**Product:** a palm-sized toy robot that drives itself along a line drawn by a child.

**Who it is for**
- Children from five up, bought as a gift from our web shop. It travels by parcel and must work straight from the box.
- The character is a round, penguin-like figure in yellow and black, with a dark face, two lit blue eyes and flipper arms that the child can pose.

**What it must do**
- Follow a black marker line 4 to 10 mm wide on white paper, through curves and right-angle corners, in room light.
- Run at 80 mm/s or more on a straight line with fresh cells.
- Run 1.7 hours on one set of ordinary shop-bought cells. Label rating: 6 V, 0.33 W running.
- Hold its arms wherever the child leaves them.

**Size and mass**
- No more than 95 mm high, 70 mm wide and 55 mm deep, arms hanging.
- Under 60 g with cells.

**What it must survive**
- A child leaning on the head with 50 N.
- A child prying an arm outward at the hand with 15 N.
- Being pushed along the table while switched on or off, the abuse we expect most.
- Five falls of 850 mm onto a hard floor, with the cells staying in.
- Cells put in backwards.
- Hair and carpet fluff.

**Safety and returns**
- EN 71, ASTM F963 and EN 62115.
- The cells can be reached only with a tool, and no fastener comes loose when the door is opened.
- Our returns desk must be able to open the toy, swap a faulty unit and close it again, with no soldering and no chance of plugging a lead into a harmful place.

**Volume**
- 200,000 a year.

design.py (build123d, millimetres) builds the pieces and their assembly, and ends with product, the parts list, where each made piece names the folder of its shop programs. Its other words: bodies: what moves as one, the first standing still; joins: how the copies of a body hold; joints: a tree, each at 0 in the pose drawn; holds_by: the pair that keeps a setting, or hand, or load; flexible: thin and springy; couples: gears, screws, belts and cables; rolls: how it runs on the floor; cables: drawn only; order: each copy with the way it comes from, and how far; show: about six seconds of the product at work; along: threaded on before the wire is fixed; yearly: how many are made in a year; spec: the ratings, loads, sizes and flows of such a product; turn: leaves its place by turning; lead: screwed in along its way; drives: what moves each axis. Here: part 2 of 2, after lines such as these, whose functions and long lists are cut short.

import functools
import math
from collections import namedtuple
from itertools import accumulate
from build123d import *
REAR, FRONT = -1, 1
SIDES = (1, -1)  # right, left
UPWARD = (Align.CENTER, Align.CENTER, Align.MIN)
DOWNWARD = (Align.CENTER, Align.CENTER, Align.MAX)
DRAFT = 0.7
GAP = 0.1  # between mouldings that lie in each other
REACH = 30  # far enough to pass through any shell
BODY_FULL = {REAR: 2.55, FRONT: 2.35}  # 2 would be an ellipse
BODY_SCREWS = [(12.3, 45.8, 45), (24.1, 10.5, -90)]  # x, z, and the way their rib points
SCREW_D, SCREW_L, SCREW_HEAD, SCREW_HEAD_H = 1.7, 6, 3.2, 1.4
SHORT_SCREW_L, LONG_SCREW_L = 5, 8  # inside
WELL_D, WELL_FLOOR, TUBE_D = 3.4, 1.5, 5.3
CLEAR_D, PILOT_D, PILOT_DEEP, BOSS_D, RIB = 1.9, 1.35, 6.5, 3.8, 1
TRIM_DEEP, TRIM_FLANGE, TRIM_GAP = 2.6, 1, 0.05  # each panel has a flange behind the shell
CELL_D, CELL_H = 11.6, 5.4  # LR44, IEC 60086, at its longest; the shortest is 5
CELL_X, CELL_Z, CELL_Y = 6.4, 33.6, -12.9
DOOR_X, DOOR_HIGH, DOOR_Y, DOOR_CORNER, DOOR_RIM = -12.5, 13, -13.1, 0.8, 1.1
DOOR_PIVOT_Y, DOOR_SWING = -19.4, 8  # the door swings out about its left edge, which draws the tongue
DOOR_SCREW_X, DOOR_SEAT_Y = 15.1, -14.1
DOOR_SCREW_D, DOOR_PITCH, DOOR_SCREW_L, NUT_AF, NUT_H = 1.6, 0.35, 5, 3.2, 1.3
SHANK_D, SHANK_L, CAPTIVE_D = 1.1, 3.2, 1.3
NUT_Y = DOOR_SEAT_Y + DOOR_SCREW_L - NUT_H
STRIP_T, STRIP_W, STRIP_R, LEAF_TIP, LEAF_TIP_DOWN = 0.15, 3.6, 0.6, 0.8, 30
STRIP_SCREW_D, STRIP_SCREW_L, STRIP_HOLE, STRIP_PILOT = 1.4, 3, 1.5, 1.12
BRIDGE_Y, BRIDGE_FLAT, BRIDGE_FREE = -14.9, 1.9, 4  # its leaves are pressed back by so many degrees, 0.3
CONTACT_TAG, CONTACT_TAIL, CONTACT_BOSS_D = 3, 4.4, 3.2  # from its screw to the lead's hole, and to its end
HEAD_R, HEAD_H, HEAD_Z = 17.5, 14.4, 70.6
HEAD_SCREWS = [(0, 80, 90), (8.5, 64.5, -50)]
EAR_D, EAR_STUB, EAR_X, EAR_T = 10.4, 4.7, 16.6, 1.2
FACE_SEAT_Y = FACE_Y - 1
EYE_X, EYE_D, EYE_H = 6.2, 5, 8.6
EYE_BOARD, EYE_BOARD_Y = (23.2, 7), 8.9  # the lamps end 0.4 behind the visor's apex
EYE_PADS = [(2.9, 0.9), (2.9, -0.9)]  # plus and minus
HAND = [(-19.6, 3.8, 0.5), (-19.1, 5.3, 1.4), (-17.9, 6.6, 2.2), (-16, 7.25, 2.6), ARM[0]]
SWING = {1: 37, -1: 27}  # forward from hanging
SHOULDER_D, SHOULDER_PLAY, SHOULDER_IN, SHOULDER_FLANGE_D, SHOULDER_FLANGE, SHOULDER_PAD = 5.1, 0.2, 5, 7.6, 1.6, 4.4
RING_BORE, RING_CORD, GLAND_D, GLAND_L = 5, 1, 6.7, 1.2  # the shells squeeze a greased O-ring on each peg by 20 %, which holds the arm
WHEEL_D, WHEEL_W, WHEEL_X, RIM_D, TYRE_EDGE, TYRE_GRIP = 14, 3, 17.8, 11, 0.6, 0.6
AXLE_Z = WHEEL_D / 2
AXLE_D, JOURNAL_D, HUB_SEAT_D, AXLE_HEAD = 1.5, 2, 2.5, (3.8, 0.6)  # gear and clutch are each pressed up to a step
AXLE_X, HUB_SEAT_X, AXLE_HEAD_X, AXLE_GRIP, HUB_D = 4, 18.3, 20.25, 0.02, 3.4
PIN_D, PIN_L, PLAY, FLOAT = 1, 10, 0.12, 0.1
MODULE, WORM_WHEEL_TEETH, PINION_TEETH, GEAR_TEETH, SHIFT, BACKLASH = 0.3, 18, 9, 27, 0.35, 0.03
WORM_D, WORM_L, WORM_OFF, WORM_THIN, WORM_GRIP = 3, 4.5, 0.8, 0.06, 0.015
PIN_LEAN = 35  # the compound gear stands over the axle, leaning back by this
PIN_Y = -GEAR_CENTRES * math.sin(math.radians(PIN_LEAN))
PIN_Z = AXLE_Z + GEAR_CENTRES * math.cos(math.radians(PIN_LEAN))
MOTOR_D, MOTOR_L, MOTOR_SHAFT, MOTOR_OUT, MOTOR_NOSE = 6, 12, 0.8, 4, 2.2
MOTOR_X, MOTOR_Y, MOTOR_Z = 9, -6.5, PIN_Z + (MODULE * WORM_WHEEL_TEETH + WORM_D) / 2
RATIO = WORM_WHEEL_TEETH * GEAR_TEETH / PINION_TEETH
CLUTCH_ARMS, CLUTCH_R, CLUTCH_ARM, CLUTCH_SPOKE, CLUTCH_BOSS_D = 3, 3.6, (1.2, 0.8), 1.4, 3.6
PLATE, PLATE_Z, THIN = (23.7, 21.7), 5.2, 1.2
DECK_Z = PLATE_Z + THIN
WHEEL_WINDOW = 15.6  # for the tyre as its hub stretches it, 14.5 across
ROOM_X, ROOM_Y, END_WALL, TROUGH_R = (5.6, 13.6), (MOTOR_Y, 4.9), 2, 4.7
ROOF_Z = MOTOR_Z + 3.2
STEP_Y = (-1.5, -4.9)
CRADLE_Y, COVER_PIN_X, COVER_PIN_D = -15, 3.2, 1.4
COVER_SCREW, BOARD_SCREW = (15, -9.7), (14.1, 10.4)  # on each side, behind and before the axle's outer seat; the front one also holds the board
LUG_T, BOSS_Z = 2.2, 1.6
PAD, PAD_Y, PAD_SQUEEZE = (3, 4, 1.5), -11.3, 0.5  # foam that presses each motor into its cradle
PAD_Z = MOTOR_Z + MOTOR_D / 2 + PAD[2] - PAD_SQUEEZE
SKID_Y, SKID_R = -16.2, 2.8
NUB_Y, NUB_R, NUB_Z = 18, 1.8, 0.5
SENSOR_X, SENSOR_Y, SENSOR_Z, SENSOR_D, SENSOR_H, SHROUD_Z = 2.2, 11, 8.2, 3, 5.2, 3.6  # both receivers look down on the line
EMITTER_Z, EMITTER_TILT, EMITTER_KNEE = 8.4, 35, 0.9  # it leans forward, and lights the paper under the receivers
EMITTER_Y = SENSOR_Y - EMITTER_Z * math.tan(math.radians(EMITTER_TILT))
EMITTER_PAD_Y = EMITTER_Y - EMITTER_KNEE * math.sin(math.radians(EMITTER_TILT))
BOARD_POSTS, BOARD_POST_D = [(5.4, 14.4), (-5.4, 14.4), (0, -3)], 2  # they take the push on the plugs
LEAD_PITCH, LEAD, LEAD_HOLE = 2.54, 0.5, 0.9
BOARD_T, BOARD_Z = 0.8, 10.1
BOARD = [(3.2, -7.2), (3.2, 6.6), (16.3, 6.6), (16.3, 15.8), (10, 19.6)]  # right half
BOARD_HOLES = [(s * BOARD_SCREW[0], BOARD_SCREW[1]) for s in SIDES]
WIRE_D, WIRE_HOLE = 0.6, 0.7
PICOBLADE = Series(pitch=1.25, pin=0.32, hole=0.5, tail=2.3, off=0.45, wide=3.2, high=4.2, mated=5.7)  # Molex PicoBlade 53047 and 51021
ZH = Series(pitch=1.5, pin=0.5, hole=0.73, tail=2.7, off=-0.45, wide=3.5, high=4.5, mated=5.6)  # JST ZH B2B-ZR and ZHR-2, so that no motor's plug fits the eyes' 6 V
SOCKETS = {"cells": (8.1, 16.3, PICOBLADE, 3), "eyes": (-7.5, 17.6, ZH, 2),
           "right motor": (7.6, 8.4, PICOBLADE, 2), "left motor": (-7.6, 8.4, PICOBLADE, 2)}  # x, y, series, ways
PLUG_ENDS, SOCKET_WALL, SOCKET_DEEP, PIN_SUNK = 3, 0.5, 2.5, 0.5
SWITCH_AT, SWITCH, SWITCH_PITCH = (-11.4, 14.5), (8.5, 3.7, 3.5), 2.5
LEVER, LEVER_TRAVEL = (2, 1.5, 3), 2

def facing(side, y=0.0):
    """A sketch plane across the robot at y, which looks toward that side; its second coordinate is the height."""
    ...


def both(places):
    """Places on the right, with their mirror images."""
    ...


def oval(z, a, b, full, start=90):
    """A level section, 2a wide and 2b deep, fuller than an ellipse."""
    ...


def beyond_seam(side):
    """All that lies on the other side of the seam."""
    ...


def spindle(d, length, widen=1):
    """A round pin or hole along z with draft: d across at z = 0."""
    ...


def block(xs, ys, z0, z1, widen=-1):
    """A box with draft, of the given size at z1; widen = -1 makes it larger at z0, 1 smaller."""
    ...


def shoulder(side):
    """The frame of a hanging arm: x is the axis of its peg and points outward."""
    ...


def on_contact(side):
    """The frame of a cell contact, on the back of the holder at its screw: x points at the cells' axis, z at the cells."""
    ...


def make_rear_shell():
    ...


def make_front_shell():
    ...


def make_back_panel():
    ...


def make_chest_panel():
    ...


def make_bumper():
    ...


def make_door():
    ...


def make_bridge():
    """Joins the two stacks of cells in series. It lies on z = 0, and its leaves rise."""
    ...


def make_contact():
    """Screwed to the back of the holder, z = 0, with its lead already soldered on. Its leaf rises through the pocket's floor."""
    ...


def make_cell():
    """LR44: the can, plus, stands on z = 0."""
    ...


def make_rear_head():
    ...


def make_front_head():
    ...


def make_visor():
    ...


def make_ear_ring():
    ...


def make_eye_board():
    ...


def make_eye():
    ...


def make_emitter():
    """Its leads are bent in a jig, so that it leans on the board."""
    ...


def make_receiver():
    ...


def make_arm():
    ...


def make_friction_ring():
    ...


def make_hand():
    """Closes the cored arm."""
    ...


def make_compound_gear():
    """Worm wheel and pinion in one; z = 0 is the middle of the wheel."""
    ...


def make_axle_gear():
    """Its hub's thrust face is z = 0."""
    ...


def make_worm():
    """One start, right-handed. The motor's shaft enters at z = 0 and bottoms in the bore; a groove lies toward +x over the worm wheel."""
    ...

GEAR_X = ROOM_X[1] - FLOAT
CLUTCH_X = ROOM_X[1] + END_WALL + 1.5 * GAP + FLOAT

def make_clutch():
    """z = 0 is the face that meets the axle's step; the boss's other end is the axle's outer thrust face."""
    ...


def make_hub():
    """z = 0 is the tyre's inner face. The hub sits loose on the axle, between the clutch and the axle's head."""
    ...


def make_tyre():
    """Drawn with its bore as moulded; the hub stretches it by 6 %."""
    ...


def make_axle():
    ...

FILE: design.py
def make_gear_pin():
    with BuildPart() as pin:
        Cylinder(PIN_D / 2, PIN_L, align=UPWARD)
        chamfer(pin.edges().filter_by(GeomType.CIRCLE), PIN_D / 10)
    return pin.part


def make_motor_can():
    with BuildPart() as can:
        Cylinder(MOTOR_D / 2, MOTOR_L, align=DOWNWARD)
        fillet(can.edges().group_by(Axis.Z)[-1], 0.4)
        Cylinder(MOTOR_NOSE / 2, 0.5, align=UPWARD)
        with Locations((0, 0, -MOTOR_L)):
            Cylinder(MOTOR_D / 2 - 0.5, 0.8, mode=Mode.SUBTRACT)
        with Locations((0, 0, 0.5)):
            Hole(MOTOR_SHAFT / 2 + 0.03, MOTOR_L - 1.5)
    return can.part


def make_motor_shaft():
    with BuildPart() as shaft:
        with Locations((0, 0, MOTOR_OUT)):
            Cylinder(MOTOR_SHAFT / 2, MOTOR_OUT + MOTOR_L - 3, align=DOWNWARD)
        chamfer(shaft.edges().group_by(Axis.Z)[-1], 0.1)
    return shaft.part


# ---------------------------------------------------------------- chassis and gearbox

HOUSING_X = (ROOM_X[0] - END_WALL, ROOM_X[1] + END_WALL)
HOUSING_Y = (ROOM_Y[0] - THIN, ROOM_Y[1] + THIN)


def below_joint(ahead=0.0):
    """The gearbox parts in three steps: through the axles, the gear pins and the motors."""
    with BuildPart() as space:
        with BuildSketch(Plane.YZ):
            Polygon((50, -20), (50, AXLE_Z), (STEP_Y[0] + ahead, AXLE_Z), (STEP_Y[0] + ahead - 0.25, PIN_Z), (STEP_Y[1] + ahead, PIN_Z),
                    (STEP_Y[1] + ahead - 0.25, MOTOR_Z), (-50, MOTOR_Z), (-50, -20), align=None)
        extrude(amount=50, both=True)
    return space.part


def seats(out=1.0):
    """The bores for the right axle, gear pin and motor; the first and the last run `out` beyond the gearbox."""
    inner, outer = (Solid.make_cylinder((d + PLAY) / 2, HOUSING_X[1] + out - x, Plane((x, 0, AXLE_Z), z_dir=(1, 0, 0))) for d, x in ((AXLE_D, HOUSING_X[0] - 0.3), (JOURNAL_D, MOTOR_X)))
    return [inner + outer,
            Solid.make_cylinder(PIN_D / 2 + 0.02, PIN_L + 0.2, Plane(((sum(ROOM_X) - PIN_L - 0.2) / 2, PIN_Y, PIN_Z), z_dir=(1, 0, 0))),
            Solid.make_cylinder(MOTOR_D / 2 + 0.01, MOTOR_Y - CRADLE_Y + 2 + out, Plane((MOTOR_X, MOTOR_Y + 0.3, MOTOR_Z), z_dir=(0, -1, 0)))]


def dome(r, tip, top):
    """A round-ended post that hangs down to the height tip."""
    with BuildPart() as post:
        with BuildSketch(Plane.XZ):
            with BuildLine():
                foot = CenterArc((0, tip + r), r, -90, 88)
                Polyline(foot @ 1, (r + (top - tip - r) * math.tan(math.radians(2)), top), (0, top), foot @ 0)
            make_face()
        revolve(axis=Axis.Z)
    return post.part


def post(top, d=BOSS_D):
    """A post on the deck, d across at its top."""
    return Pos(0, 0, top) * Rot(180, 0, 0) * spindle(d, top - DECK_Z + 0.3)


def pilot(top, deep):
    return Pos(0, 0, top) * Rot(180, 0, 0) * spindle(PILOT_D + 0.05, deep, -0.75)


def make_chassis():
    with BuildPart() as gear_room:
        with BuildSketch(Plane.YZ):
            with Locations((0, AXLE_Z)):
                Circle(TROUGH_R)
            with Locations((0, DECK_Z)):
                Rectangle(REACH, REACH, align=(Align.CENTER, Align.MIN))
        extrude(amount=REACH)
        add(block(ROOM_X, ROOM_Y, ROOF_Z, 2), mode=Mode.INTERSECT)
    with BuildPart() as trough:
        with Locations((0, 0, AXLE_Z)):
            Cylinder(TROUGH_R + 1.1, 2 * REACH, rotation=(0, 90, 0))
        add(block((ROOM_X[0] - THIN, HOUSING_X[1] - GAP), (-10, 10), PLATE_Z + 0.3, 0), mode=Mode.INTERSECT)
    with BuildPart() as drive:  # the right gearbox and motor cradle
        add(block(HOUSING_X, HOUSING_Y, DECK_Z - 0.3, MOTOR_Z))
        add(block((COVER_PIN_X, MOTOR_X + MOTOR_D / 2 + THIN), (CRADLE_Y - THIN / 2, CRADLE_Y + THIN / 2), DECK_Z - 0.3, MOTOR_Z))
        add(below_joint(), mode=Mode.INTERSECT)
        add(block((MOTOR_X - 2, MOTOR_X + 1.5), (MOTOR_Y - MOTOR_L - 1.1, MOTOR_Y - MOTOR_L - 0.1), DECK_Z - 0.3, MOTOR_Z - 1.6))  # stops the motor's can behind
        add(block((MOTOR_X - RIB / 2, MOTOR_X + RIB / 2), (MOTOR_Y - MOTOR_L - 0.5, CRADLE_Y), DECK_Z - 0.3, MOTOR_Z - MOTOR_D / 2 - 2 * GAP))  # and ties that stop to the cradle
        with Locations((COVER_PIN_X, CRADLE_Y)):
            add(post(MOTOR_Z, 2.6))
            with Locations((0, 0, MOTOR_Z)):
                Cone(COVER_PIN_D / 2, COVER_PIN_D / 2 - 0.15, THIN + 0.5, align=UPWARD)
        with Locations(COVER_SCREW):
            add(post(MOTOR_Z))
            add(block((-2, 0.4), (0, 2.4), DECK_Z - 0.3, MOTOR_Z))
        with Locations(BOARD_SCREW):  # this boss hangs under the deck
            add(post(AXLE_Z))
            with Locations((0, 0, BOSS_Z)):
                add(spindle(BOSS_D, PLATE_Z + 0.3 - BOSS_Z))
        add(trough.part)
    with BuildPart() as cuts:
        add(gear_room.part)
        add([Pos(*COVER_SCREW) * pilot(MOTOR_Z, PILOT_DEEP), Pos(*BOARD_SCREW) * pilot(AXLE_Z, AXLE_Z - BOSS_Z - 0.8)])
        add(seats(0.3))
        with BuildSketch(Plane.XY.offset(PLATE_Z - 0.1)):  # window for the wheel
            with Locations((WHEEL_X - 1.3, 0)):
                RectangleRounded(WHEEL_W + 1.8, WHEEL_WINDOW, 0.6, align=(Align.MIN, Align.CENTER))
            with Locations((CLUTCH_X - GAP, 0)):
                Rectangle(1.5, CLUTCH_BOSS_D + 0.8, align=(Align.MIN, Align.CENTER))
        extrude(amount=THIN + 0.2)
    with BuildPart() as chassis:
        for side in (REAR, FRONT):
            extrude(oval(PLATE_Z, *PLATE, BODY_FULL[side], -90 * side) - beyond_seam(side), amount=THIN, dir=(0, 0, 1))
        add([drive.part, mirror(drive.part, Plane.YZ, mode=Mode.PRIVATE)])
        for y, r, tip in ((SKID_Y, SKID_R, 0), (NUB_Y, NUB_R, NUB_Z)):
            with Locations((0, y)):
                add(dome(r, tip, PLATE_Z + 0.3))
                add(dome(r - THIN, tip + THIN, DECK_Z + 0.1), mode=Mode.SUBTRACT)
        with BuildSketch(Plane.XY.offset(SHROUD_Z)):  # the shroud keeps daylight and the emitter's own light off the receivers
            with Locations((0, SENSOR_Y)):
                SlotCenterToCenter(2 * SENSOR_X, SENSOR_D + 2.3)
        extrude(amount=PLATE_Z + 0.3 - SHROUD_Z, taper=-DRAFT)
        with BuildSketch(Plane.XY.offset(DECK_Z)):
            with Locations((0, SENSOR_Y)):
                SlotCenterToCenter(2 * SENSOR_X, SENSOR_D + 2.2)
        extrude(amount=SENSOR_Z - DECK_Z)
        with Locations(*[(s * SENSOR_X, SENSOR_Y, SENSOR_Z) for s in SIDES]):
            add(Rot(180, 0, 0) * spindle(SENSOR_D + 2 * GAP, SENSOR_Z, 1), mode=Mode.SUBTRACT)
        with BuildSketch():  # the emitter's window
            with Locations((0, EMITTER_Y + (SENSOR_H - SENSOR_D / 2) * math.sin(math.radians(EMITTER_TILT)) + SENSOR_D / 2 + 2 * GAP)):
                SlotOverall(SENSOR_H, SENSOR_D + 4 * GAP, rotation=90, align=(Align.MAX, Align.CENTER))
        extrude(amount=BOARD_Z, mode=Mode.SUBTRACT)
        with Locations(*BOARD_POSTS):
            add(post(BOARD_Z, BOARD_POST_D))
        add([cuts.part, mirror(cuts.part, Plane.YZ, mode=Mode.PRIVATE)], mode=Mode.SUBTRACT)
        with Locations((*SWITCH_AT, DECK_Z)):
            Box(LEVER[0] + LEVER_TRAVEL + 1, LEVER[1] + 1, 4, mode=Mode.SUBTRACT)
    return chassis.part


def hood(xs, ys, top, grow):
    """The outside or the inside of the cover over one gear train, its front sloping."""
    with BuildPart() as form:
        add(block(xs, ys, AXLE_Z - 1, top))
        split(bisect_by=Plane((0, ROOM_Y[1], PIN_Z), z_dir=(0, 0.82, 0.57)).offset(grow), keep=Keep.BOTTOM)
    return form.part


def make_gear_cover():
    with BuildPart() as cover:
        add(hood((HOUSING_X[0] + 0.1, HOUSING_X[1] - 0.1), (HOUSING_Y[0], HOUSING_Y[1] - 0.1), ROOF_Z + THIN, THIN))
        with Locations((MOTOR_X, HOUSING_Y[0] + 0.2, MOTOR_Z)):
            Cylinder(MOTOR_D / 2 + THIN, HOUSING_Y[0] - CRADLE_Y + 0.8, rotation=(90, 0, 0), align=UPWARD)
        with Locations((0, CRADLE_Y - 1.8, MOTOR_Z)):
            Box(MOTOR_X - MOTOR_D / 2 - 0.4, HOUSING_Y[0] - CRADLE_Y + 1.8, THIN, align=Align.MIN)
        with Locations((MOTOR_X, PAD_Y)):
            add(block((-PAD[0] / 2 - THIN, PAD[0] / 2 + THIN), (-PAD[1] / 2 - THIN, 4), MOTOR_Z + 1, PAD_Z + THIN))
        with Locations((*COVER_SCREW, MOTOR_Z)):  # rear lug
            Cylinder(BOSS_D / 2, THIN, align=UPWARD)
            add(block((-2.6, 0.4), (-BOSS_D / 2 + 0.2, 2.4), 0, THIN))
        with Locations((*BOARD_SCREW, AXLE_Z)):  # front lug, with the board's spacer
            add(Pos(0, 0, BOARD_Z - AXLE_Z) * Rot(180, 0, 0) * spindle(BOSS_D, BOARD_Z - AXLE_Z))
            add(block((-3.6, 1.3), (HOUSING_Y[1] - BOARD_SCREW[1] - 0.6, 0), 0, LUG_T))
        add(below_joint(TRIM_GAP), mode=Mode.SUBTRACT)
        add(hood(ROOM_X, (ROOM_Y[0] + 0.1, ROOM_Y[1] - 0.1), ROOF_Z, 0), mode=Mode.SUBTRACT)
        add(seats(), mode=Mode.SUBTRACT)
        with Locations((MOTOR_X, MOTOR_Y + 0.05, ROOF_Z + 0.3)):  # stops the motor's can, which the worm's thrust draws forward
            Box(3.6, RIB, ROOF_Z + 0.3 - MOTOR_Z - WORM_D / 2 - 2 * MODULE, align=(Align.CENTER, Align.MIN, Align.MAX))
        with Locations((MOTOR_X, PAD_Y)):
            add(block(*[(-size / 2 - 2 * GAP, size / 2 + 2 * GAP) for size in PAD[:2]], MOTOR_Z, PAD_Z), mode=Mode.SUBTRACT)
        with Locations((COVER_PIN_X, CRADLE_Y, MOTOR_Z)):
            Hole((COVER_PIN_D + GAP) / 2)
        with Locations((*COVER_SCREW, MOTOR_Z)):
            Hole(CLEAR_D / 2)
        with Locations((*BOARD_SCREW, AXLE_Z)):
            add(spindle(CLEAR_D, BOARD_Z - AXLE_Z), mode=Mode.SUBTRACT)
        mirror(about=Plane.YZ)
    return cover.part


def make_motor_pad():
    with BuildPart() as pad:
        Box(*PAD, align=DOWNWARD)
    return pad.part


# ---------------------------------------------------------------- main board, plugs, switch, screws

BOARD_OUTLINE = BOARD + [(-x, y) for x, y in BOARD[::-1]]
RECEIVER_PADS = {s: [(s * SENSOR_X, SENSOR_Y + t * LEAD_PITCH / 2) for t in SIDES] for s in SIDES}
EMITTER_PADS = [(s * LEAD_PITCH / 2, EMITTER_PAD_Y) for s in SIDES]
SWITCH_PADS = [(SWITCH_AT[0] + k * SWITCH_PITCH, SWITCH_AT[1]) for k in (1, 0, -1)]


def on_socket(name):
    x, y, _, _ = SOCKETS[name]
    return Pos(x, y, BOARD_Z + BOARD_T)


def socket_pins(name):
    x, y, series, ways = SOCKETS[name]
    return [(x + (k - (ways - 1) / 2) * series.pitch, y) for k in range(ways)]


def make_main_board():
    with BuildPart() as board:
        with BuildSketch() as outline:
            Polygon(*BOARD_OUTLINE, align=None)
            fillet(outline.vertices(), 0.5)
        extrude(amount=BOARD_T)
        with Locations(*BOARD_HOLES):
            Hole(CLEAR_D / 2)
        with Locations(*RECEIVER_PADS[1], *RECEIVER_PADS[-1], *EMITTER_PADS, *SWITCH_PADS):
            Hole(LEAD_HOLE / 2)
        for name, (_, _, series, _) in SOCKETS.items():
            with Locations(*socket_pins(name)):
                Hole(series.hole / 2)
    return board.part


def plug_nose(series, ways):
    """The part of a plug that enters its socket; the rib on one side is its key."""
    with BuildPart() as form:
        with BuildSketch(Plane.XY.offset(series.high)):
            with Locations((0, series.off)):
                Rectangle((ways - 1) * series.pitch + PLUG_ENDS - 2 * SOCKET_WALL, series.wide - 2 * SOCKET_WALL)
                Rectangle(series.pitch, series.wide / 2, align=(Align.CENTER, Align.MIN))
        extrude(amount=-SOCKET_DEEP)
    return form.part


def make_socket(series, ways):
    """It stands on z = 0, with its pins along x."""
    with BuildPart() as socket:
        with Locations((0, series.off)):
            Box((ways - 1) * series.pitch + PLUG_ENDS, series.wide, series.high, align=UPWARD)
        add(plug_nose(series, ways), mode=Mode.SUBTRACT)
        with Locations((0, 0, -series.tail)), GridLocations(series.pitch, 0, ways, 1):
            Cylinder(series.pin / 2, series.tail + series.high - PIN_SUNK, align=UPWARD)
    return socket.part


def make_plug(series, ways):
    """Crimped to its lead; drawn in its socket's frame."""
    with BuildPart() as plug:
        add(plug_nose(series, ways))
        chamfer(plug.edges().group_by(Axis.Z)[0], 0.2)
        with Locations((0, series.off, series.high)):
            Box((ways - 1) * series.pitch + PLUG_ENDS, series.wide, series.mated - series.high, align=UPWARD)
        with GridLocations(series.pitch, 0, ways, 1):
            Cylinder(series.pin / 2, series.high, align=UPWARD, mode=Mode.SUBTRACT)
    return plug.part


def make_cell_socket():
    return make_socket(PICOBLADE, 3)


def make_cell_plug():
    return make_plug(PICOBLADE, 3)


def make_lead_socket():
    return make_socket(PICOBLADE, 2)


def make_lead_plug():
    return make_plug(PICOBLADE, 2)


def make_eye_socket():
    return make_socket(ZH, 2)


def make_eye_plug():
    return make_plug(ZH, 2)


def make_switch_body():
    long, wide, high = SWITCH
    with BuildPart() as body:
        Box(long - 0.4, wide - 0.4, high, align=UPWARD)
        with Locations((0, 0, high)):
            Box(long, wide, high - 0.8, align=DOWNWARD)
            Box(LEVER[0] + LEVER_TRAVEL + 0.2, LEVER[1] + 0.2, 2, mode=Mode.SUBTRACT)
        with GridLocations(SWITCH_PITCH, 0, 3, 1):
            Box(0.6, 0.4, BOARD_T + 1.2, align=DOWNWARD)
    return body.part


def make_switch_lever():
    with BuildPart() as lever:
        with Locations((-LEVER_TRAVEL / 2, 0, SWITCH[2] - 0.95)):
            Box(LEVER[0], LEVER[1], LEVER[2] + 0.95, align=UPWARD)
    return lever.part


def make_pan_screw(d, length, head, high, point):
    """A cross-recessed pan head screw."""
    with BuildPart() as screw:
        Cylinder(head / 2, high, align=UPWARD)
        fillet(screw.edges().sort_by(Axis.Z)[-1], 0.5 * high)
        Cylinder(d / 2, length - point[0], align=DOWNWARD)
        with Locations((0, 0, point[0] - length)):
            Cone(point[1] / 2, d / 2, point[0], align=DOWNWARD)
        for plane in (Plane.XZ, Plane.YZ):
            with BuildSketch(plane):
                Polygon((-0.3 * head, high), (-0.1 * head, 0.25 * high), (0.1 * head, 0.25 * high), (0.3 * head, high), align=None)
            extrude(amount=0.07 * head, both=True, mode=Mode.SUBTRACT)
    return screw.part


def make_shell_screw():
    return make_pan_screw(SCREW_D, SCREW_L, SCREW_HEAD, SCREW_HEAD_H, (0.8 * SCREW_D, 0.3))


def make_inner_screw():
    return make_pan_screw(SCREW_D, SHORT_SCREW_L, SCREW_HEAD, SCREW_HEAD_H, (0.8 * SCREW_D, 0.3))


def make_board_screw():
    return make_pan_screw(SCREW_D, LONG_SCREW_L, SCREW_HEAD, SCREW_HEAD_H, (0.8 * SCREW_D, 0.3))


def make_bridge_screw():
    return make_pan_screw(STRIP_SCREW_D, STRIP_SCREW_L, 2.7, 1.16, (0.8 * STRIP_SCREW_D, 0.3))


def make_contact_screw():
    return make_bridge_screw()


def make_door_screw():
    with BuildPart() as screw:
        add(make_pan_screw(DOOR_SCREW_D, DOOR_SCREW_L, SCREW_HEAD, 1.3, (0.2, 1.2)))
        Cylinder(DOOR_SCREW_D, SHANK_L, align=DOWNWARD, mode=Mode.SUBTRACT)
        Cylinder(SHANK_D / 2, SHANK_L, align=DOWNWARD)
    return screw.part


def make_door_nut():
    with BuildPart() as nut:
        with BuildSketch():
            RegularPolygon(NUT_AF / 2, 6, major_radius=False)
        extrude(amount=NUT_H)
        Hole(DOOR_SCREW_D / 2)
    return nut.part


# ---------------------------------------------------------------- places

def on_shaft(side, x, y, z, angle=90.0):
    """On a shaft across the robot: z points outward, and x stands at that angle from +y toward +z."""
    return Plane((side * x, y, z), x_dir=(0, math.cos(math.radians(angle)), math.sin(math.radians(angle))), z_dir=(side, 0, 0)).location


def on_motor(side, ahead=0.0):
    return Plane((side * MOTOR_X, MOTOR_Y + ahead, MOTOR_Z), x_dir=(0, 0, -1), z_dir=(0, 1, 0)).location


def on_arm(side):
    return shoulder(side) * Rot(side * SWING[side], 0, 0)


def from_behind(x, y, z):
    return facing(REAR, y).location * Pos(x, z)


def in_stack(side, k):
    """The right stack shows the door its plus, the left one its minus."""
    return facing(side, CELL_Y + CELL_H * (k + (side < 0))).location * Pos(-CELL_X, CELL_Z)


PINION_PITCH = 360 / PINION_TEETH
GEAR_PHASE = 90 + PIN_LEAN - ((180 - PIN_LEAN + PINION_PITCH) % PINION_PITCH - PINION_PITCH / 2) * PINION_TEETH / GEAR_TEETH
EYE_BOARD_AT = facing(FRONT, EYE_BOARD_Y - BOARD_T).location * Pos(0, HEAD_Z)
EMITTER_PLACE = Location((0, EMITTER_Y, EMITTER_Z), (180 + EMITTER_TILT, 0, 0))
LEADS = ("right motor", "left motor")
SWITCH_PLACE = Location((*SWITCH_AT, BOARD_Z), (180, 0, 0))

if __name__ == "__main__":
    arm, hand, ear, eye, cell, contact = make_arm(), make_hand(), make_ear_ring(), make_eye(), make_cell(), make_contact()
    axle, axle_gear, hub, tyre, gear_pin, compound = make_axle(), make_axle_gear(), make_hub(), make_tyre(), make_gear_pin(), make_compound_gear()
    can, shaft, worm, receiver = make_motor_can(), make_motor_shaft(), make_worm(), make_receiver()
    shell_screw, inner_screw, board_screw = make_shell_screw(), make_inner_screw(), make_board_screw()
    friction_ring, motor_pad, clutch, contact_screw = make_friction_ring(), make_motor_pad(), make_clutch(), make_contact_screw()
    lead_socket, lead_plug = make_lead_socket(), make_lead_plug()
    assembly = Compound(children=[
        Location() * make_front_shell(),  # Front shell-1
        Location() * make_rear_shell(),  # Rear shell-1
        Location() * make_back_panel(),  # Back panel-1
        Location() * make_chest_panel(),  # Chest panel-1
        Location() * make_bumper(),  # Bumper-1
        Location() * make_door(),  # Battery door-1
        Location() * make_front_head(),  # Front head shell-1
        Location() * make_rear_head(),  # Rear head shell-1
        Location() * make_visor(),  # Visor-1
        *[on_shaft(s, EAR_X, 0, HEAD_Z) * ear for s in SIDES],  # Ear ring
        EYE_BOARD_AT * make_eye_board(),  # Eye board-1
        *[EYE_BOARD_AT * Pos(-s * EYE_X, 0, BOARD_T) * eye for s in SIDES],  # Eye lamp
        *[on_arm(s) * arm for s in SIDES],  # Arm
        *[on_arm(s) * hand for s in SIDES],  # Hand
        *[on_arm(s) * Location(((GLAND_L - GAP) / 2 - SHOULDER_IN, 0, 0), (0, 90, 0)) * friction_ring for s in SIDES],  # Friction ring
        Location() * make_chassis(),  # Chassis-1
        Location() * make_gear_cover(),  # Gearbox cover-1
        *[Pos(s * MOTOR_X, PAD_Y, PAD_Z) * motor_pad for s in SIDES],  # Motor pad
        *[on_shaft(s, AXLE_X, 0, AXLE_Z) * axle for s in SIDES],  # Axle
        *[on_shaft(s, GEAR_X, 0, AXLE_Z, GEAR_PHASE) * axle_gear for s in SIDES],  # Axle gear
        *[on_shaft(s, HUB_SEAT_X, 0, AXLE_Z) * clutch for s in SIDES],  # Slip clutch
        *[on_shaft(s, WHEEL_X, 0, AXLE_Z) * hub for s in SIDES],  # Wheel hub
        *[on_shaft(s, WHEEL_X, 0, AXLE_Z) * tyre for s in SIDES],  # Tyre
        *[on_shaft(s, (sum(ROOM_X) - PIN_L) / 2, PIN_Y, PIN_Z) * gear_pin for s in SIDES],  # Gear pin
        *[on_shaft(s, MOTOR_X, PIN_Y, PIN_Z) * compound for s in SIDES],  # Compound gear
        *[on_motor(s) * can for s in SIDES],  # Motor can
        *[on_motor(s) * shaft for s in SIDES],  # Motor shaft
        *[on_motor(s, WORM_OFF) * worm for s in SIDES],  # Worm
        Pos(0, 0, BOARD_Z) * make_main_board(),  # Main board-1
        EMITTER_PLACE * make_emitter(),  # Line emitter-1
        *[Location((s * SENSOR_X, SENSOR_Y, SENSOR_Z + 1), (180, 0, 90)) * receiver for s in SIDES],  # Line receiver
        on_socket("cells") * make_cell_socket(),  # Cell socket-1
        on_socket("cells") * make_cell_plug(),  # Cell plug-1
        *[on_socket(name) * lead_socket for name in LEADS],  # Lead socket
        *[on_socket(name) * lead_plug for name in LEADS],  # Lead plug
        on_socket("eyes") * make_eye_socket(),  # Eye socket-1
        on_socket("eyes") * make_eye_plug(),  # Eye plug-1
        SWITCH_PLACE * make_switch_body(),  # Switch body-1
        SWITCH_PLACE * make_switch_lever(),  # Switch lever-1
        *[in_stack(s, k) * cell for s in SIDES for k in (0, 1)],  # Cell
        *[on_contact(s) * contact for s in SIDES],  # Cell contact
        *[on_contact(s) * Location((0, 0, -STRIP_T), (180, 0, 0)) * contact_screw for s in SIDES],  # Contact screw
        facing(FRONT, BRIDGE_Y).location * Pos(0, CELL_Z) * make_bridge(),  # Cell bridge-1
        facing(FRONT, BRIDGE_Y + STRIP_T).location * Pos(0, CELL_Z) * make_bridge_screw(),  # Bridge screw-1
        from_behind(DOOR_SCREW_X, DOOR_SEAT_Y, CELL_Z) * make_door_screw(),  # Door screw-1
        from_behind(DOOR_SCREW_X, NUT_Y + NUT_H, CELL_Z) * Rot(0, 0, 30) * make_door_nut(),  # Door nut-1
        *[from_behind(x, -WELL_FLOOR, z) * shell_screw for x, z, _ in both(BODY_SCREWS + HEAD_SCREWS)],  # Shell screw
        *[Pos(s * COVER_SCREW[0], COVER_SCREW[1], MOTOR_Z + THIN) * inner_screw for s in SIDES],  # Inner screw
        *[Pos(*at, BOARD_Z + BOARD_T) * board_screw for at in BOARD_HOLES],  # Board screw
        from_behind(0, FACE_SEAT_Y, HEAD_Z) * board_screw,  # Board screw-3
    ])


# ---------------------------------------------------------------- the product

YELLOW, BLACK = "#f6de00 plastic", "#141416 plastic"
MOTOR = "coreless motor 6 x 12, knurled shaft 0.8, 3 V, 10000 rpm, 30 ohm"  # ordered with the slow winding that button cells can feed
SLIDE_SWITCH = "slide switch SS-12D00 G3 with detent, pins clipped, 50 V 0.5 A"
MOTOR_RATED, MOTOR_STALL, MOTOR_RPM, EFFICIENCY = 0.00006, 0.00013, 7500, 0.35  # N m at 30 mA, N m stalled at the 55 mA that its rail gives, rpm on 2.5 V at 14 mA
NAMED = list(zip((1, 2), SIDES, ("right", "left")))
UP, DOWN, AHEAD, BACK = [0, 0, 1], [0, 0, -1], [0, 1, 0], [0, -1, 0]


def moulded(folder, finish, material="ABS"):
    return {"folder": folder, "material": material, "finish": finish}


def wire(colour, *through):
    return {"d": WIRE_D, "finish": f"{colour} plastic", "through": [["frame", list(at), list(way)] for at, way in through]}


def into_plug(name, k):
    """The end of a wire, which comes straight down into way k of that plug."""
    (x, y), top = socket_pins(name)[k], BOARD_Z + BOARD_T + SOCKETS[name][2].mated
    return ((x, y, top + 1), DOWN), ((x, y, top), DOWN)


def cell_wire(side, colour, *loop):
    """Its loop is the slack that lets it be plugged in while the rear shell is off."""
    tag, k = (on_contact(side) * Pos(-CONTACT_TAG, 0, -STRIP_T)).position, 1 + side
    return wire(colour, (tag, AHEAD), *loop, *into_plug("cells", k))


def eye_wire(k, colour):
    """Its bends are the slack that lets the head be lifted out."""
    (x, y), (across, up), off = socket_pins("eyes")[k], EYE_PADS[k], k - 0.5
    return wire(colour, ((-across, EYE_BOARD_Y - BOARD_T, HEAD_Z + up), BACK), ((-across, 5, HEAD_Z + up), BACK), ((off - 2, 1.3 + off, 66), (0.3, 0, -1)),
                ((off, 2, 60), DOWN), ((off, 2, 49), DOWN), ((off - 3, 9, 42), DOWN), ((x, 4, 35), DOWN), ((x, 10, 28), (0, 1, -0.4)), ((x, y - 0.8, 22), (0, 0.4, -1)), *into_plug("eyes", k))


def motor_wire(side, name, k, colour):
    (x, y), lead, cap = socket_pins(f"{name} motor")[k], side * MOTOR_X + (2 * k - 1) * MOTOR_D / 5, MOTOR_Y - MOTOR_L + 0.4
    return wire(colour, ((lead, cap, MOTOR_Z), (-side * 0.3, -1, 0.3)), ((lead - side * 1.8, cap - 2.1, MOTOR_Z + 2), (-side * 0.8, 0, 1)), ((lead - side * 3, cap + 1.6, PAD_Z + 1.9), AHEAD),
                ((x, y - 4, PAD_Z + 1.9), AHEAD), *into_plug(f"{name} motor", k))


def put(copies, way=None, travel=30):
    return {"put": copies, "from": list(way), "travel": travel} if way else {"put": copies}


def group(name, *steps):
    return {"group": name, "steps": list(steps)}


def drive_groups(k, s, name):
    return [group(f"{name} wheel", put([f"Wheel hub-{k}"]), put([f"Tyre-{k}"], (s, 0, 0), 8)),
            group(f"{name} axle", put([f"Axle-{k}"]), *[put([copy], (-s, 0, 0), 20) for copy in (f"@{name} wheel", f"Slip clutch-{k}", f"Axle gear-{k}")]),
            group(f"{name} gear", put([f"Gear pin-{k}"]), put([f"Compound gear-{k}"], (s, 0, 0), 12)),
            group(f"{name} motor", put([f"Motor can-{k}", f"Motor shaft-{k}"]), put([f"Worm-{k}"], AHEAD, 8)),
            group(f"{name} arm", put([f"Arm-{k}"]), put([f"Hand-{k}"], Plane(on_arm(s)).z_dir * -1, 8), put([f"Friction ring-{k}"], Plane(on_arm(s)).x_dir * -1, 6))]

# Electrics
# 6 V, about 40 mA: four LR44 in series, 20 to 40 ohm in all; the bridge in the door joins the two stacks; red and black wire to the three-way plug J1.
#   In the plus lead: Schottky diode D4 against cells put in backwards, resettable fuse F1, and the slide switch, the only stop.
# Motor rail, 2.5 V at 28 mA running: 3 V regulator U2, then R7, 18 ohm, which holds both motors stalled to 90 mA,
#   and part-used cells (1.3 V, 10 ohm each) above 2.2 V. Weak cells slow the robot down.
# Controller's rail, 2.5 V, 3 mA: its own regulator U3, behind diode D5 and reservoir C1, so that a motor's start does not reach it.
# Right and left motor, 14 mA each, about 55 mA at a start: switched by the controller U1 through Q1 and Q2, each with a flyback diode and a capacitor;
# Line emitter, pulsed at 9 mA by U1 through R2, and two receivers, read lit and unlit by two analogue inputs of U1: soldered under the main board.
# Eyes, 9 mA: switched 6 V from the plug J2, of another series than the motors', two wires through the neck, a resistor for each lamp on the eye board.
# All wires are 30 AWG, good for 0.5 A; the plugs bear 1 A. Each lead is crimped and soldered before its unit is fitted.
product = {
    "name": "Line-following toy robot",
    "yearly": 200000,
    "pieces": {
        "Front shell": moulded("front_shell", YELLOW), "Rear shell": moulded("rear_shell", YELLOW), "Battery door": moulded("door", YELLOW),
        "Back panel": moulded("back_panel", BLACK), "Chest panel": moulded("chest_panel", BLACK), "Bumper": moulded("bumper", BLACK),
        "Front head shell": moulded("front_head", YELLOW), "Rear head shell": moulded("rear_head", YELLOW),
        "Visor": moulded("visor", BLACK), "Ear ring": moulded("ear_ring", BLACK),
        "Arm": moulded("arm", YELLOW), "Hand": moulded("hand", BLACK),
        "Chassis": moulded("chassis", BLACK), "Gearbox cover": moulded("gear_cover", BLACK),
        "Wheel hub": moulded("hub", BLACK), "Tyre": moulded("tyre", "black rubber", "rubber NR"),
        "Worm": moulded("worm", "white plastic", "acetal (POM)"), "Compound gear": moulded("compound_gear", "white plastic", "PA6"),
        "Axle gear": moulded("axle_gear", "white plastic", "acetal (POM)"), "Slip clutch": moulded("clutch", "white plastic", "acetal (POM)"),
        "Axle": {"folder": "axle", "material": "bolt steel 23MnB4", "finish": "nickel"},
        "Cell contact": {"folder": "contact", "material": "stainless spring steel 301", "finish": "nickel", "flexible": True},
        "Cell bridge": {"folder": "bridge", "material": "stainless spring steel 301", "finish": "nickel", "flexible": True},
        "Main board": {"folder": "main_board", "material": "FR4", "finish": "green"},
        "Eye board": {"folder": "eye_board", "material": "FR4", "finish": "green"},
        "Gear pin": {"bought": "ISO2338 1x10"}, "Friction ring": {"bought": "ORING 5x1"},
        "Motor pad": {"bought": "self-adhesive EVA foam pad 3 x 4 x 1.5", "material": "foam", "finish": "black rubber", "grams": 0.002},
        "Motor can": {"bought": MOTOR, "material": "steel, nickel plated", "finish": "nickel", "grams": 1.33},
        "Motor shaft": {"bought": MOTOR, "material": "stainless steel", "finish": "steel", "grams": 0.07},
        "Switch body": {"bought": SLIDE_SWITCH, "material": "zinc steel", "finish": "zinc steel", "grams": 0.24},
        "Switch lever": {"bought": SLIDE_SWITCH, "material": "pom", "finish": "black plastic", "grams": 0.04},
        "Cell socket": {"bought": "PicoBlade connector, header 53047-0310 with 3 pin terminals at 1.25, 1 A", "material": "PA66", "finish": "white plastic", "grams": 0.08},
        "Cell plug": {"bought": "PicoBlade connector, keyed 3-way housing 51021-0300 with crimp terminals, 1 A", "material": "PA66", "finish": "white plastic", "grams": 0.05},
        "Lead socket": {"bought": "PicoBlade connector, header 53047-0210 with 2 pin terminals at 1.25, 1 A", "material": "PA66", "finish": "white plastic", "grams": 0.06},
        "Lead plug": {"bought": "PicoBlade connector, keyed 2-way housing 51021-0200 with crimp terminals, 1 A", "material": "PA66", "finish": "white plastic", "grams": 0.04},
        "Eye socket": {"bought": "JST ZH connector, header B2B-ZR with 2 pin terminals at 1.5, 1 A", "material": "PA66", "finish": "white plastic", "grams": 0.08},
        "Eye plug": {"bought": "JST ZH connector, keyed 2-way housing ZHR-2 with crimp terminals SZH-003T-P0.5, 1 A", "material": "PA66", "finish": "white plastic", "grams": 0.05},
        "Eye lamp": {"bought": "blue LED, 5 mm, diffused, 3 V 20 mA", "material": "epoxy", "finish": "#1438ff plastic", "grams": 0.25},
        "Line emitter": {"bought": "infrared LED, 3 mm, 940 nm, wide angle, 1.3 V 20 mA", "material": "epoxy", "finish": "clear", "grams": 0.1},
        "Line receiver": {"bought": "phototransistor SFH 309 FA-4, 3 mm, with daylight filter", "material": "epoxy", "finish": "black plastic", "grams": 0.1},
        "Cell": {"bought": "alkaline button cell LR44, 1.5 V, 150 mAh", "material": "steel", "finish": "nickel", "grams": 2},
        "Shell screw": {"bought": "TAPPING 1.7x6"}, "Inner screw": {"bought": "TAPPING 1.7x5"}, "Board screw": {"bought": "TAPPING 1.7x8"},
        "Bridge screw": {"bought": "TAPPING 1.4x3"}, "Contact screw": {"bought": "TAPPING 1.4x3"},
        "Door screw": {"bought": "captive pan screw M1.6 x 5, cross recess, waisted shank", "material": "steel", "finish": "nickel", "grams": 0.1,
                       "threads": [{"male": True, "d": DOOR_SCREW_D, "pitch": DOOR_PITCH, "from": [0, 0, -SHANK_L], "to": [0, 0, -DOOR_SCREW_L]}]},
        "Door nut": {"bought": "ISO4032 M1.6"},
    },
    "bodies": {
        "frame": ["Front shell-1"],
        **{f"{name} wheel": [f"Axle-{k}", f"Axle gear-{k}", f"Slip clutch-{k}", f"Wheel hub-{k}", f"Tyre-{k}"] for k, s, name in NAMED},
        **{f"{name} gear": [f"Compound gear-{k}"] for k, s, name in NAMED},
        **{f"{name} rotor": [f"Motor shaft-{k}", f"Worm-{k}"] for k, s, name in NAMED},
        **{f"{name} arm": [f"Arm-{k}", f"Hand-{k}", f"Friction ring-{k}"] for k, s, name in NAMED},
        "switch lever": ["Switch lever-1"],
    },
    "joins": [
        ["Back panel-1", "Rear shell-1", "glue"], ["Chest panel-1", "Front shell-1", "glue"], ["Bumper-1", "Front shell-1", "glue"],
        ["Door nut-1", "Rear shell-1", "press"],
        *[join for lead in ("Cell {}-1", "Lead {}-1", "Lead {}-2", "Eye {}-1") for join in (
            [lead.format("socket"), "Main board-1", "solder"], [lead.format("plug"), lead.format("socket"), "press"])],
        ["Line emitter-1", "Main board-1", "solder"], ["Switch body-1", "Main board-1", "solder"],
        *[join for k, s, name in NAMED for join in (
            [f"Ear ring-{k}", "Rear head shell-1", "glue"], [f"Hand-{k}", f"Arm-{k}", "glue"],
            [f"Axle gear-{k}", f"Axle-{k}", "press"], [f"Slip clutch-{k}", f"Axle-{k}", "press"], [f"Tyre-{k}", f"Wheel hub-{k}", "press"],
            [f"Worm-{k}", f"Motor shaft-{k}", "press"], [f"Motor pad-{k}", "Gearbox cover-1", "glue"],  # by its own adhesive back
            [f"Eye lamp-{k}", "Eye board-1", "solder"], [f"Line receiver-{k}", "Main board-1", "solder"])],
    ],
    "joints": [
        *[joint for k, s, name in NAMED for joint in (
            {"name": f"{name} wheel", "type": "hinge", "on": "frame", "moves": f"{name} wheel", "at": [s * sum(ROOM_X) / 2, 0, AXLE_Z], "axis": [-1, 0, 0]},
            {"name": f"{name} gear", "type": "hinge", "on": "frame", "moves": f"{name} gear", "at": [s * MOTOR_X, PIN_Y, PIN_Z], "axis": [-1, 0, 0]},
            {"name": f"{name} rotor", "type": "hinge", "on": "frame", "moves": f"{name} rotor", "at": [s * MOTOR_X, MOTOR_Y, MOTOR_Z], "axis": AHEAD},
            {"name": f"{name} shoulder", "type": "hinge", "on": "frame", "moves": f"{name} arm", "at": list(shoulder(s).position), "axis": list(Plane(shoulder(s)).x_dir * s),
             "holds_by": [f"Friction ring-{k}", "Rear shell-1"]})],  # both shells squeeze the ring
        {"name": "switch", "type": "slide", "on": "frame", "moves": "switch lever", "at": [*SWITCH_AT, DECK_Z], "axis": [1, 0, 0], "range": [0, LEVER_TRAVEL],
         "holds_by": ["Switch lever-1", "Switch body-1"]},
    ],
    # Each motor turns its wheel; the couples are written from the wheel back to the motor
    "couples": [couple for k, s, name in NAMED for couple in (
        {"follows": f"{name} gear", "drive": f"{name} wheel", "ratio": -GEAR_TEETH / PINION_TEETH, "between": [f"Compound gear-{k}", f"Axle gear-{k}"]},
        {"follows": f"{name} rotor", "drive": f"{name} gear", "ratio": -WORM_WHEEL_TEETH, "between": [f"Worm-{k}", f"Compound gear-{k}"]})],
    "drives": [{"joint": f"{name} wheel", "by": [f"Motor can-{k}", f"Motor shaft-{k}"], "rated": round(MOTOR_RATED * RATIO * EFFICIENCY, 4),
                "peak": round(MOTOR_STALL * RATIO * EFFICIENCY, 4), "speed": round(6 * MOTOR_RPM / RATIO)} for k, s, name in NAMED],
    "rolls": {"along": AHEAD, "wheels": [[f"{name} wheel", f"Tyre-{k}"] for k, s, name in NAMED]},
    "cables": [cell_wire(-1, "red", ((3.5, 3.5, 36), DOWN), ((4, 3.5, 27), DOWN), ((4.5, 6, 24.5), AHEAD), ((5, 8.5, 27), UP), ((5.5, 8.5, 31), UP), ((6, 11, 33.5), AHEAD), ((6.5, 13.5, 31), DOWN)),
               cell_wire(1, "black", ((-2, 3.5, 31), UP), ((0.5, 5, 39), (0.3, 0.3, 1)), ((5, 7, 44), (1, 0.3, 0)), ((9, 9, 39), DOWN)),
               eye_wire(0, "orange"), eye_wire(1, "white"),
               *[motor_wire(s, name, lead, colour) for k, s, name in NAMED for lead, colour in enumerate(("red", "blue"))]],
    "order": [
        *[g for side in NAMED for g in drive_groups(*side)],
        group("board", put(["Main board-1"]), put(["Line emitter-1", "Line receiver-1", "Line receiver-2"], DOWN, 8), put(["Switch body-1", "Switch lever-1"], DOWN, 8),
              put(["Cell socket-1", "Lead socket-1", "Lead socket-2", "Eye socket-1"], UP, 8)),
        group("cover", put(["Gearbox cover-1"]), put(["Motor pad-1", "Motor pad-2"], DOWN, 14)),
        group("chassis", put(["Chassis-1"]),
              *[put([f"@{name} {part}"], UP, 20) for part in ("axle", "gear", "motor") for k, s, name in NAMED],
              put(["@cover"], UP, 20), put(["Inner screw-1", "Inner screw-2"], UP, 22), put(["@board"], UP, 22), put(["Board screw-1", "Board screw-2"], UP, 18),
              put(["Lead plug-1", "Lead plug-2"], UP, 14)),
        group("eyes", put(["Eye board-1"]), put(["Eye lamp-1", "Eye lamp-2"], AHEAD, 6)),
        group("head", put(["Front head shell-1"]), put(["@eyes"], AHEAD, 10), put(["Visor-1"], AHEAD, 14), put(["Board screw-3"], BACK, 18), put(["Rear head shell-1"], BACK, 10),
              put(["Shell screw-5", "Shell screw-6", "Shell screw-7"], BACK, 24), put(["Ear ring-1"], (1, 0, 0), 6), put(["Ear ring-2"], (-1, 0, 0), 6)),
        group("back", put(["Rear shell-1"]), put(["Back panel-1"], AHEAD, 22), put(["Door nut-1"], AHEAD, 16),
              put(["Cell contact-1", "Cell contact-2"], AHEAD, 8), put(["Contact screw-1", "Contact screw-2"], AHEAD, 8)),
        group("door", put(["Battery door-1"]), put(["Cell bridge-1"], AHEAD, 8), put(["Bridge screw-1"], AHEAD, 8)),
        put(["Front shell-1"]), put(["Bumper-1"], BACK, 28), put(["Chest panel-1"], BACK, 26),
        put(["@chassis"], BACK, 28), put(["@head"], BACK, 24), put(["@right arm"], BACK, 26), put(["@left arm"], BACK, 26),
        {"put": ["Eye plug-1", "Cell plug-1"], "path": [[0, 0, SOCKET_DEEP + 0.3], [0, -8, 8], [0, -36, 0]]},
        put(["@back"], BACK, 34), put([f"Shell screw-{k}" for k in (1, 2, 3, 4)], BACK, 32),
        put(["Cell-2", "Cell-4"], BACK, 26), put(["Cell-1", "Cell-3"], BACK, 20),
        {"put": ["@door"], "turn": {"at": [DOOR_X, DOOR_PIVOT_Y, CELL_Z], "axis": DOWN, "angle": DOOR_SWING}, "path": [[1.2, -0.3, 0], [0, -16, 0]]},
        {**put(["Door screw-1"], BACK, 16), "lead": DOOR_PITCH, "at": [DOOR_SCREW_X, DOOR_SEAT_Y, CELL_Z]},
    ],
    "show": [
        {"move": {"switch": LEVER_TRAVEL}, "seconds": 0.4}, {"light": True, "seconds": 0.3},
        {"move": {"right shoulder": 75, "left shoulder": -60}, "seconds": 1},
        {"move": {"roll": 180}, "seconds": 1.8, "steady": True},
        {"move": {"right shoulder": -70, "left shoulder": 95}, "seconds": 1},
        {"move": {"roll": 360}, "seconds": 1.8, "steady": True},
    ],
    "spec": {
        "size": [None, None, 85],
        "grams": 45,
        "volts": 6, "watts": 0.33, "run_hours": 1.7,
        "loads": [{"on": "Rear head shell-1", "newtons": 50, "way": DOWN, "at": [0, -1, HEAD_Z + HEAD_H]},  # a child leans on it
                  {"on": "Hand-1", "newtons": 15, "way": list(Plane(on_arm(1)).x_dir), "at": list((on_arm(1) * Pos(0, 0, HAND[2][0])).position)}],  # and pries an arm outward
    },
}
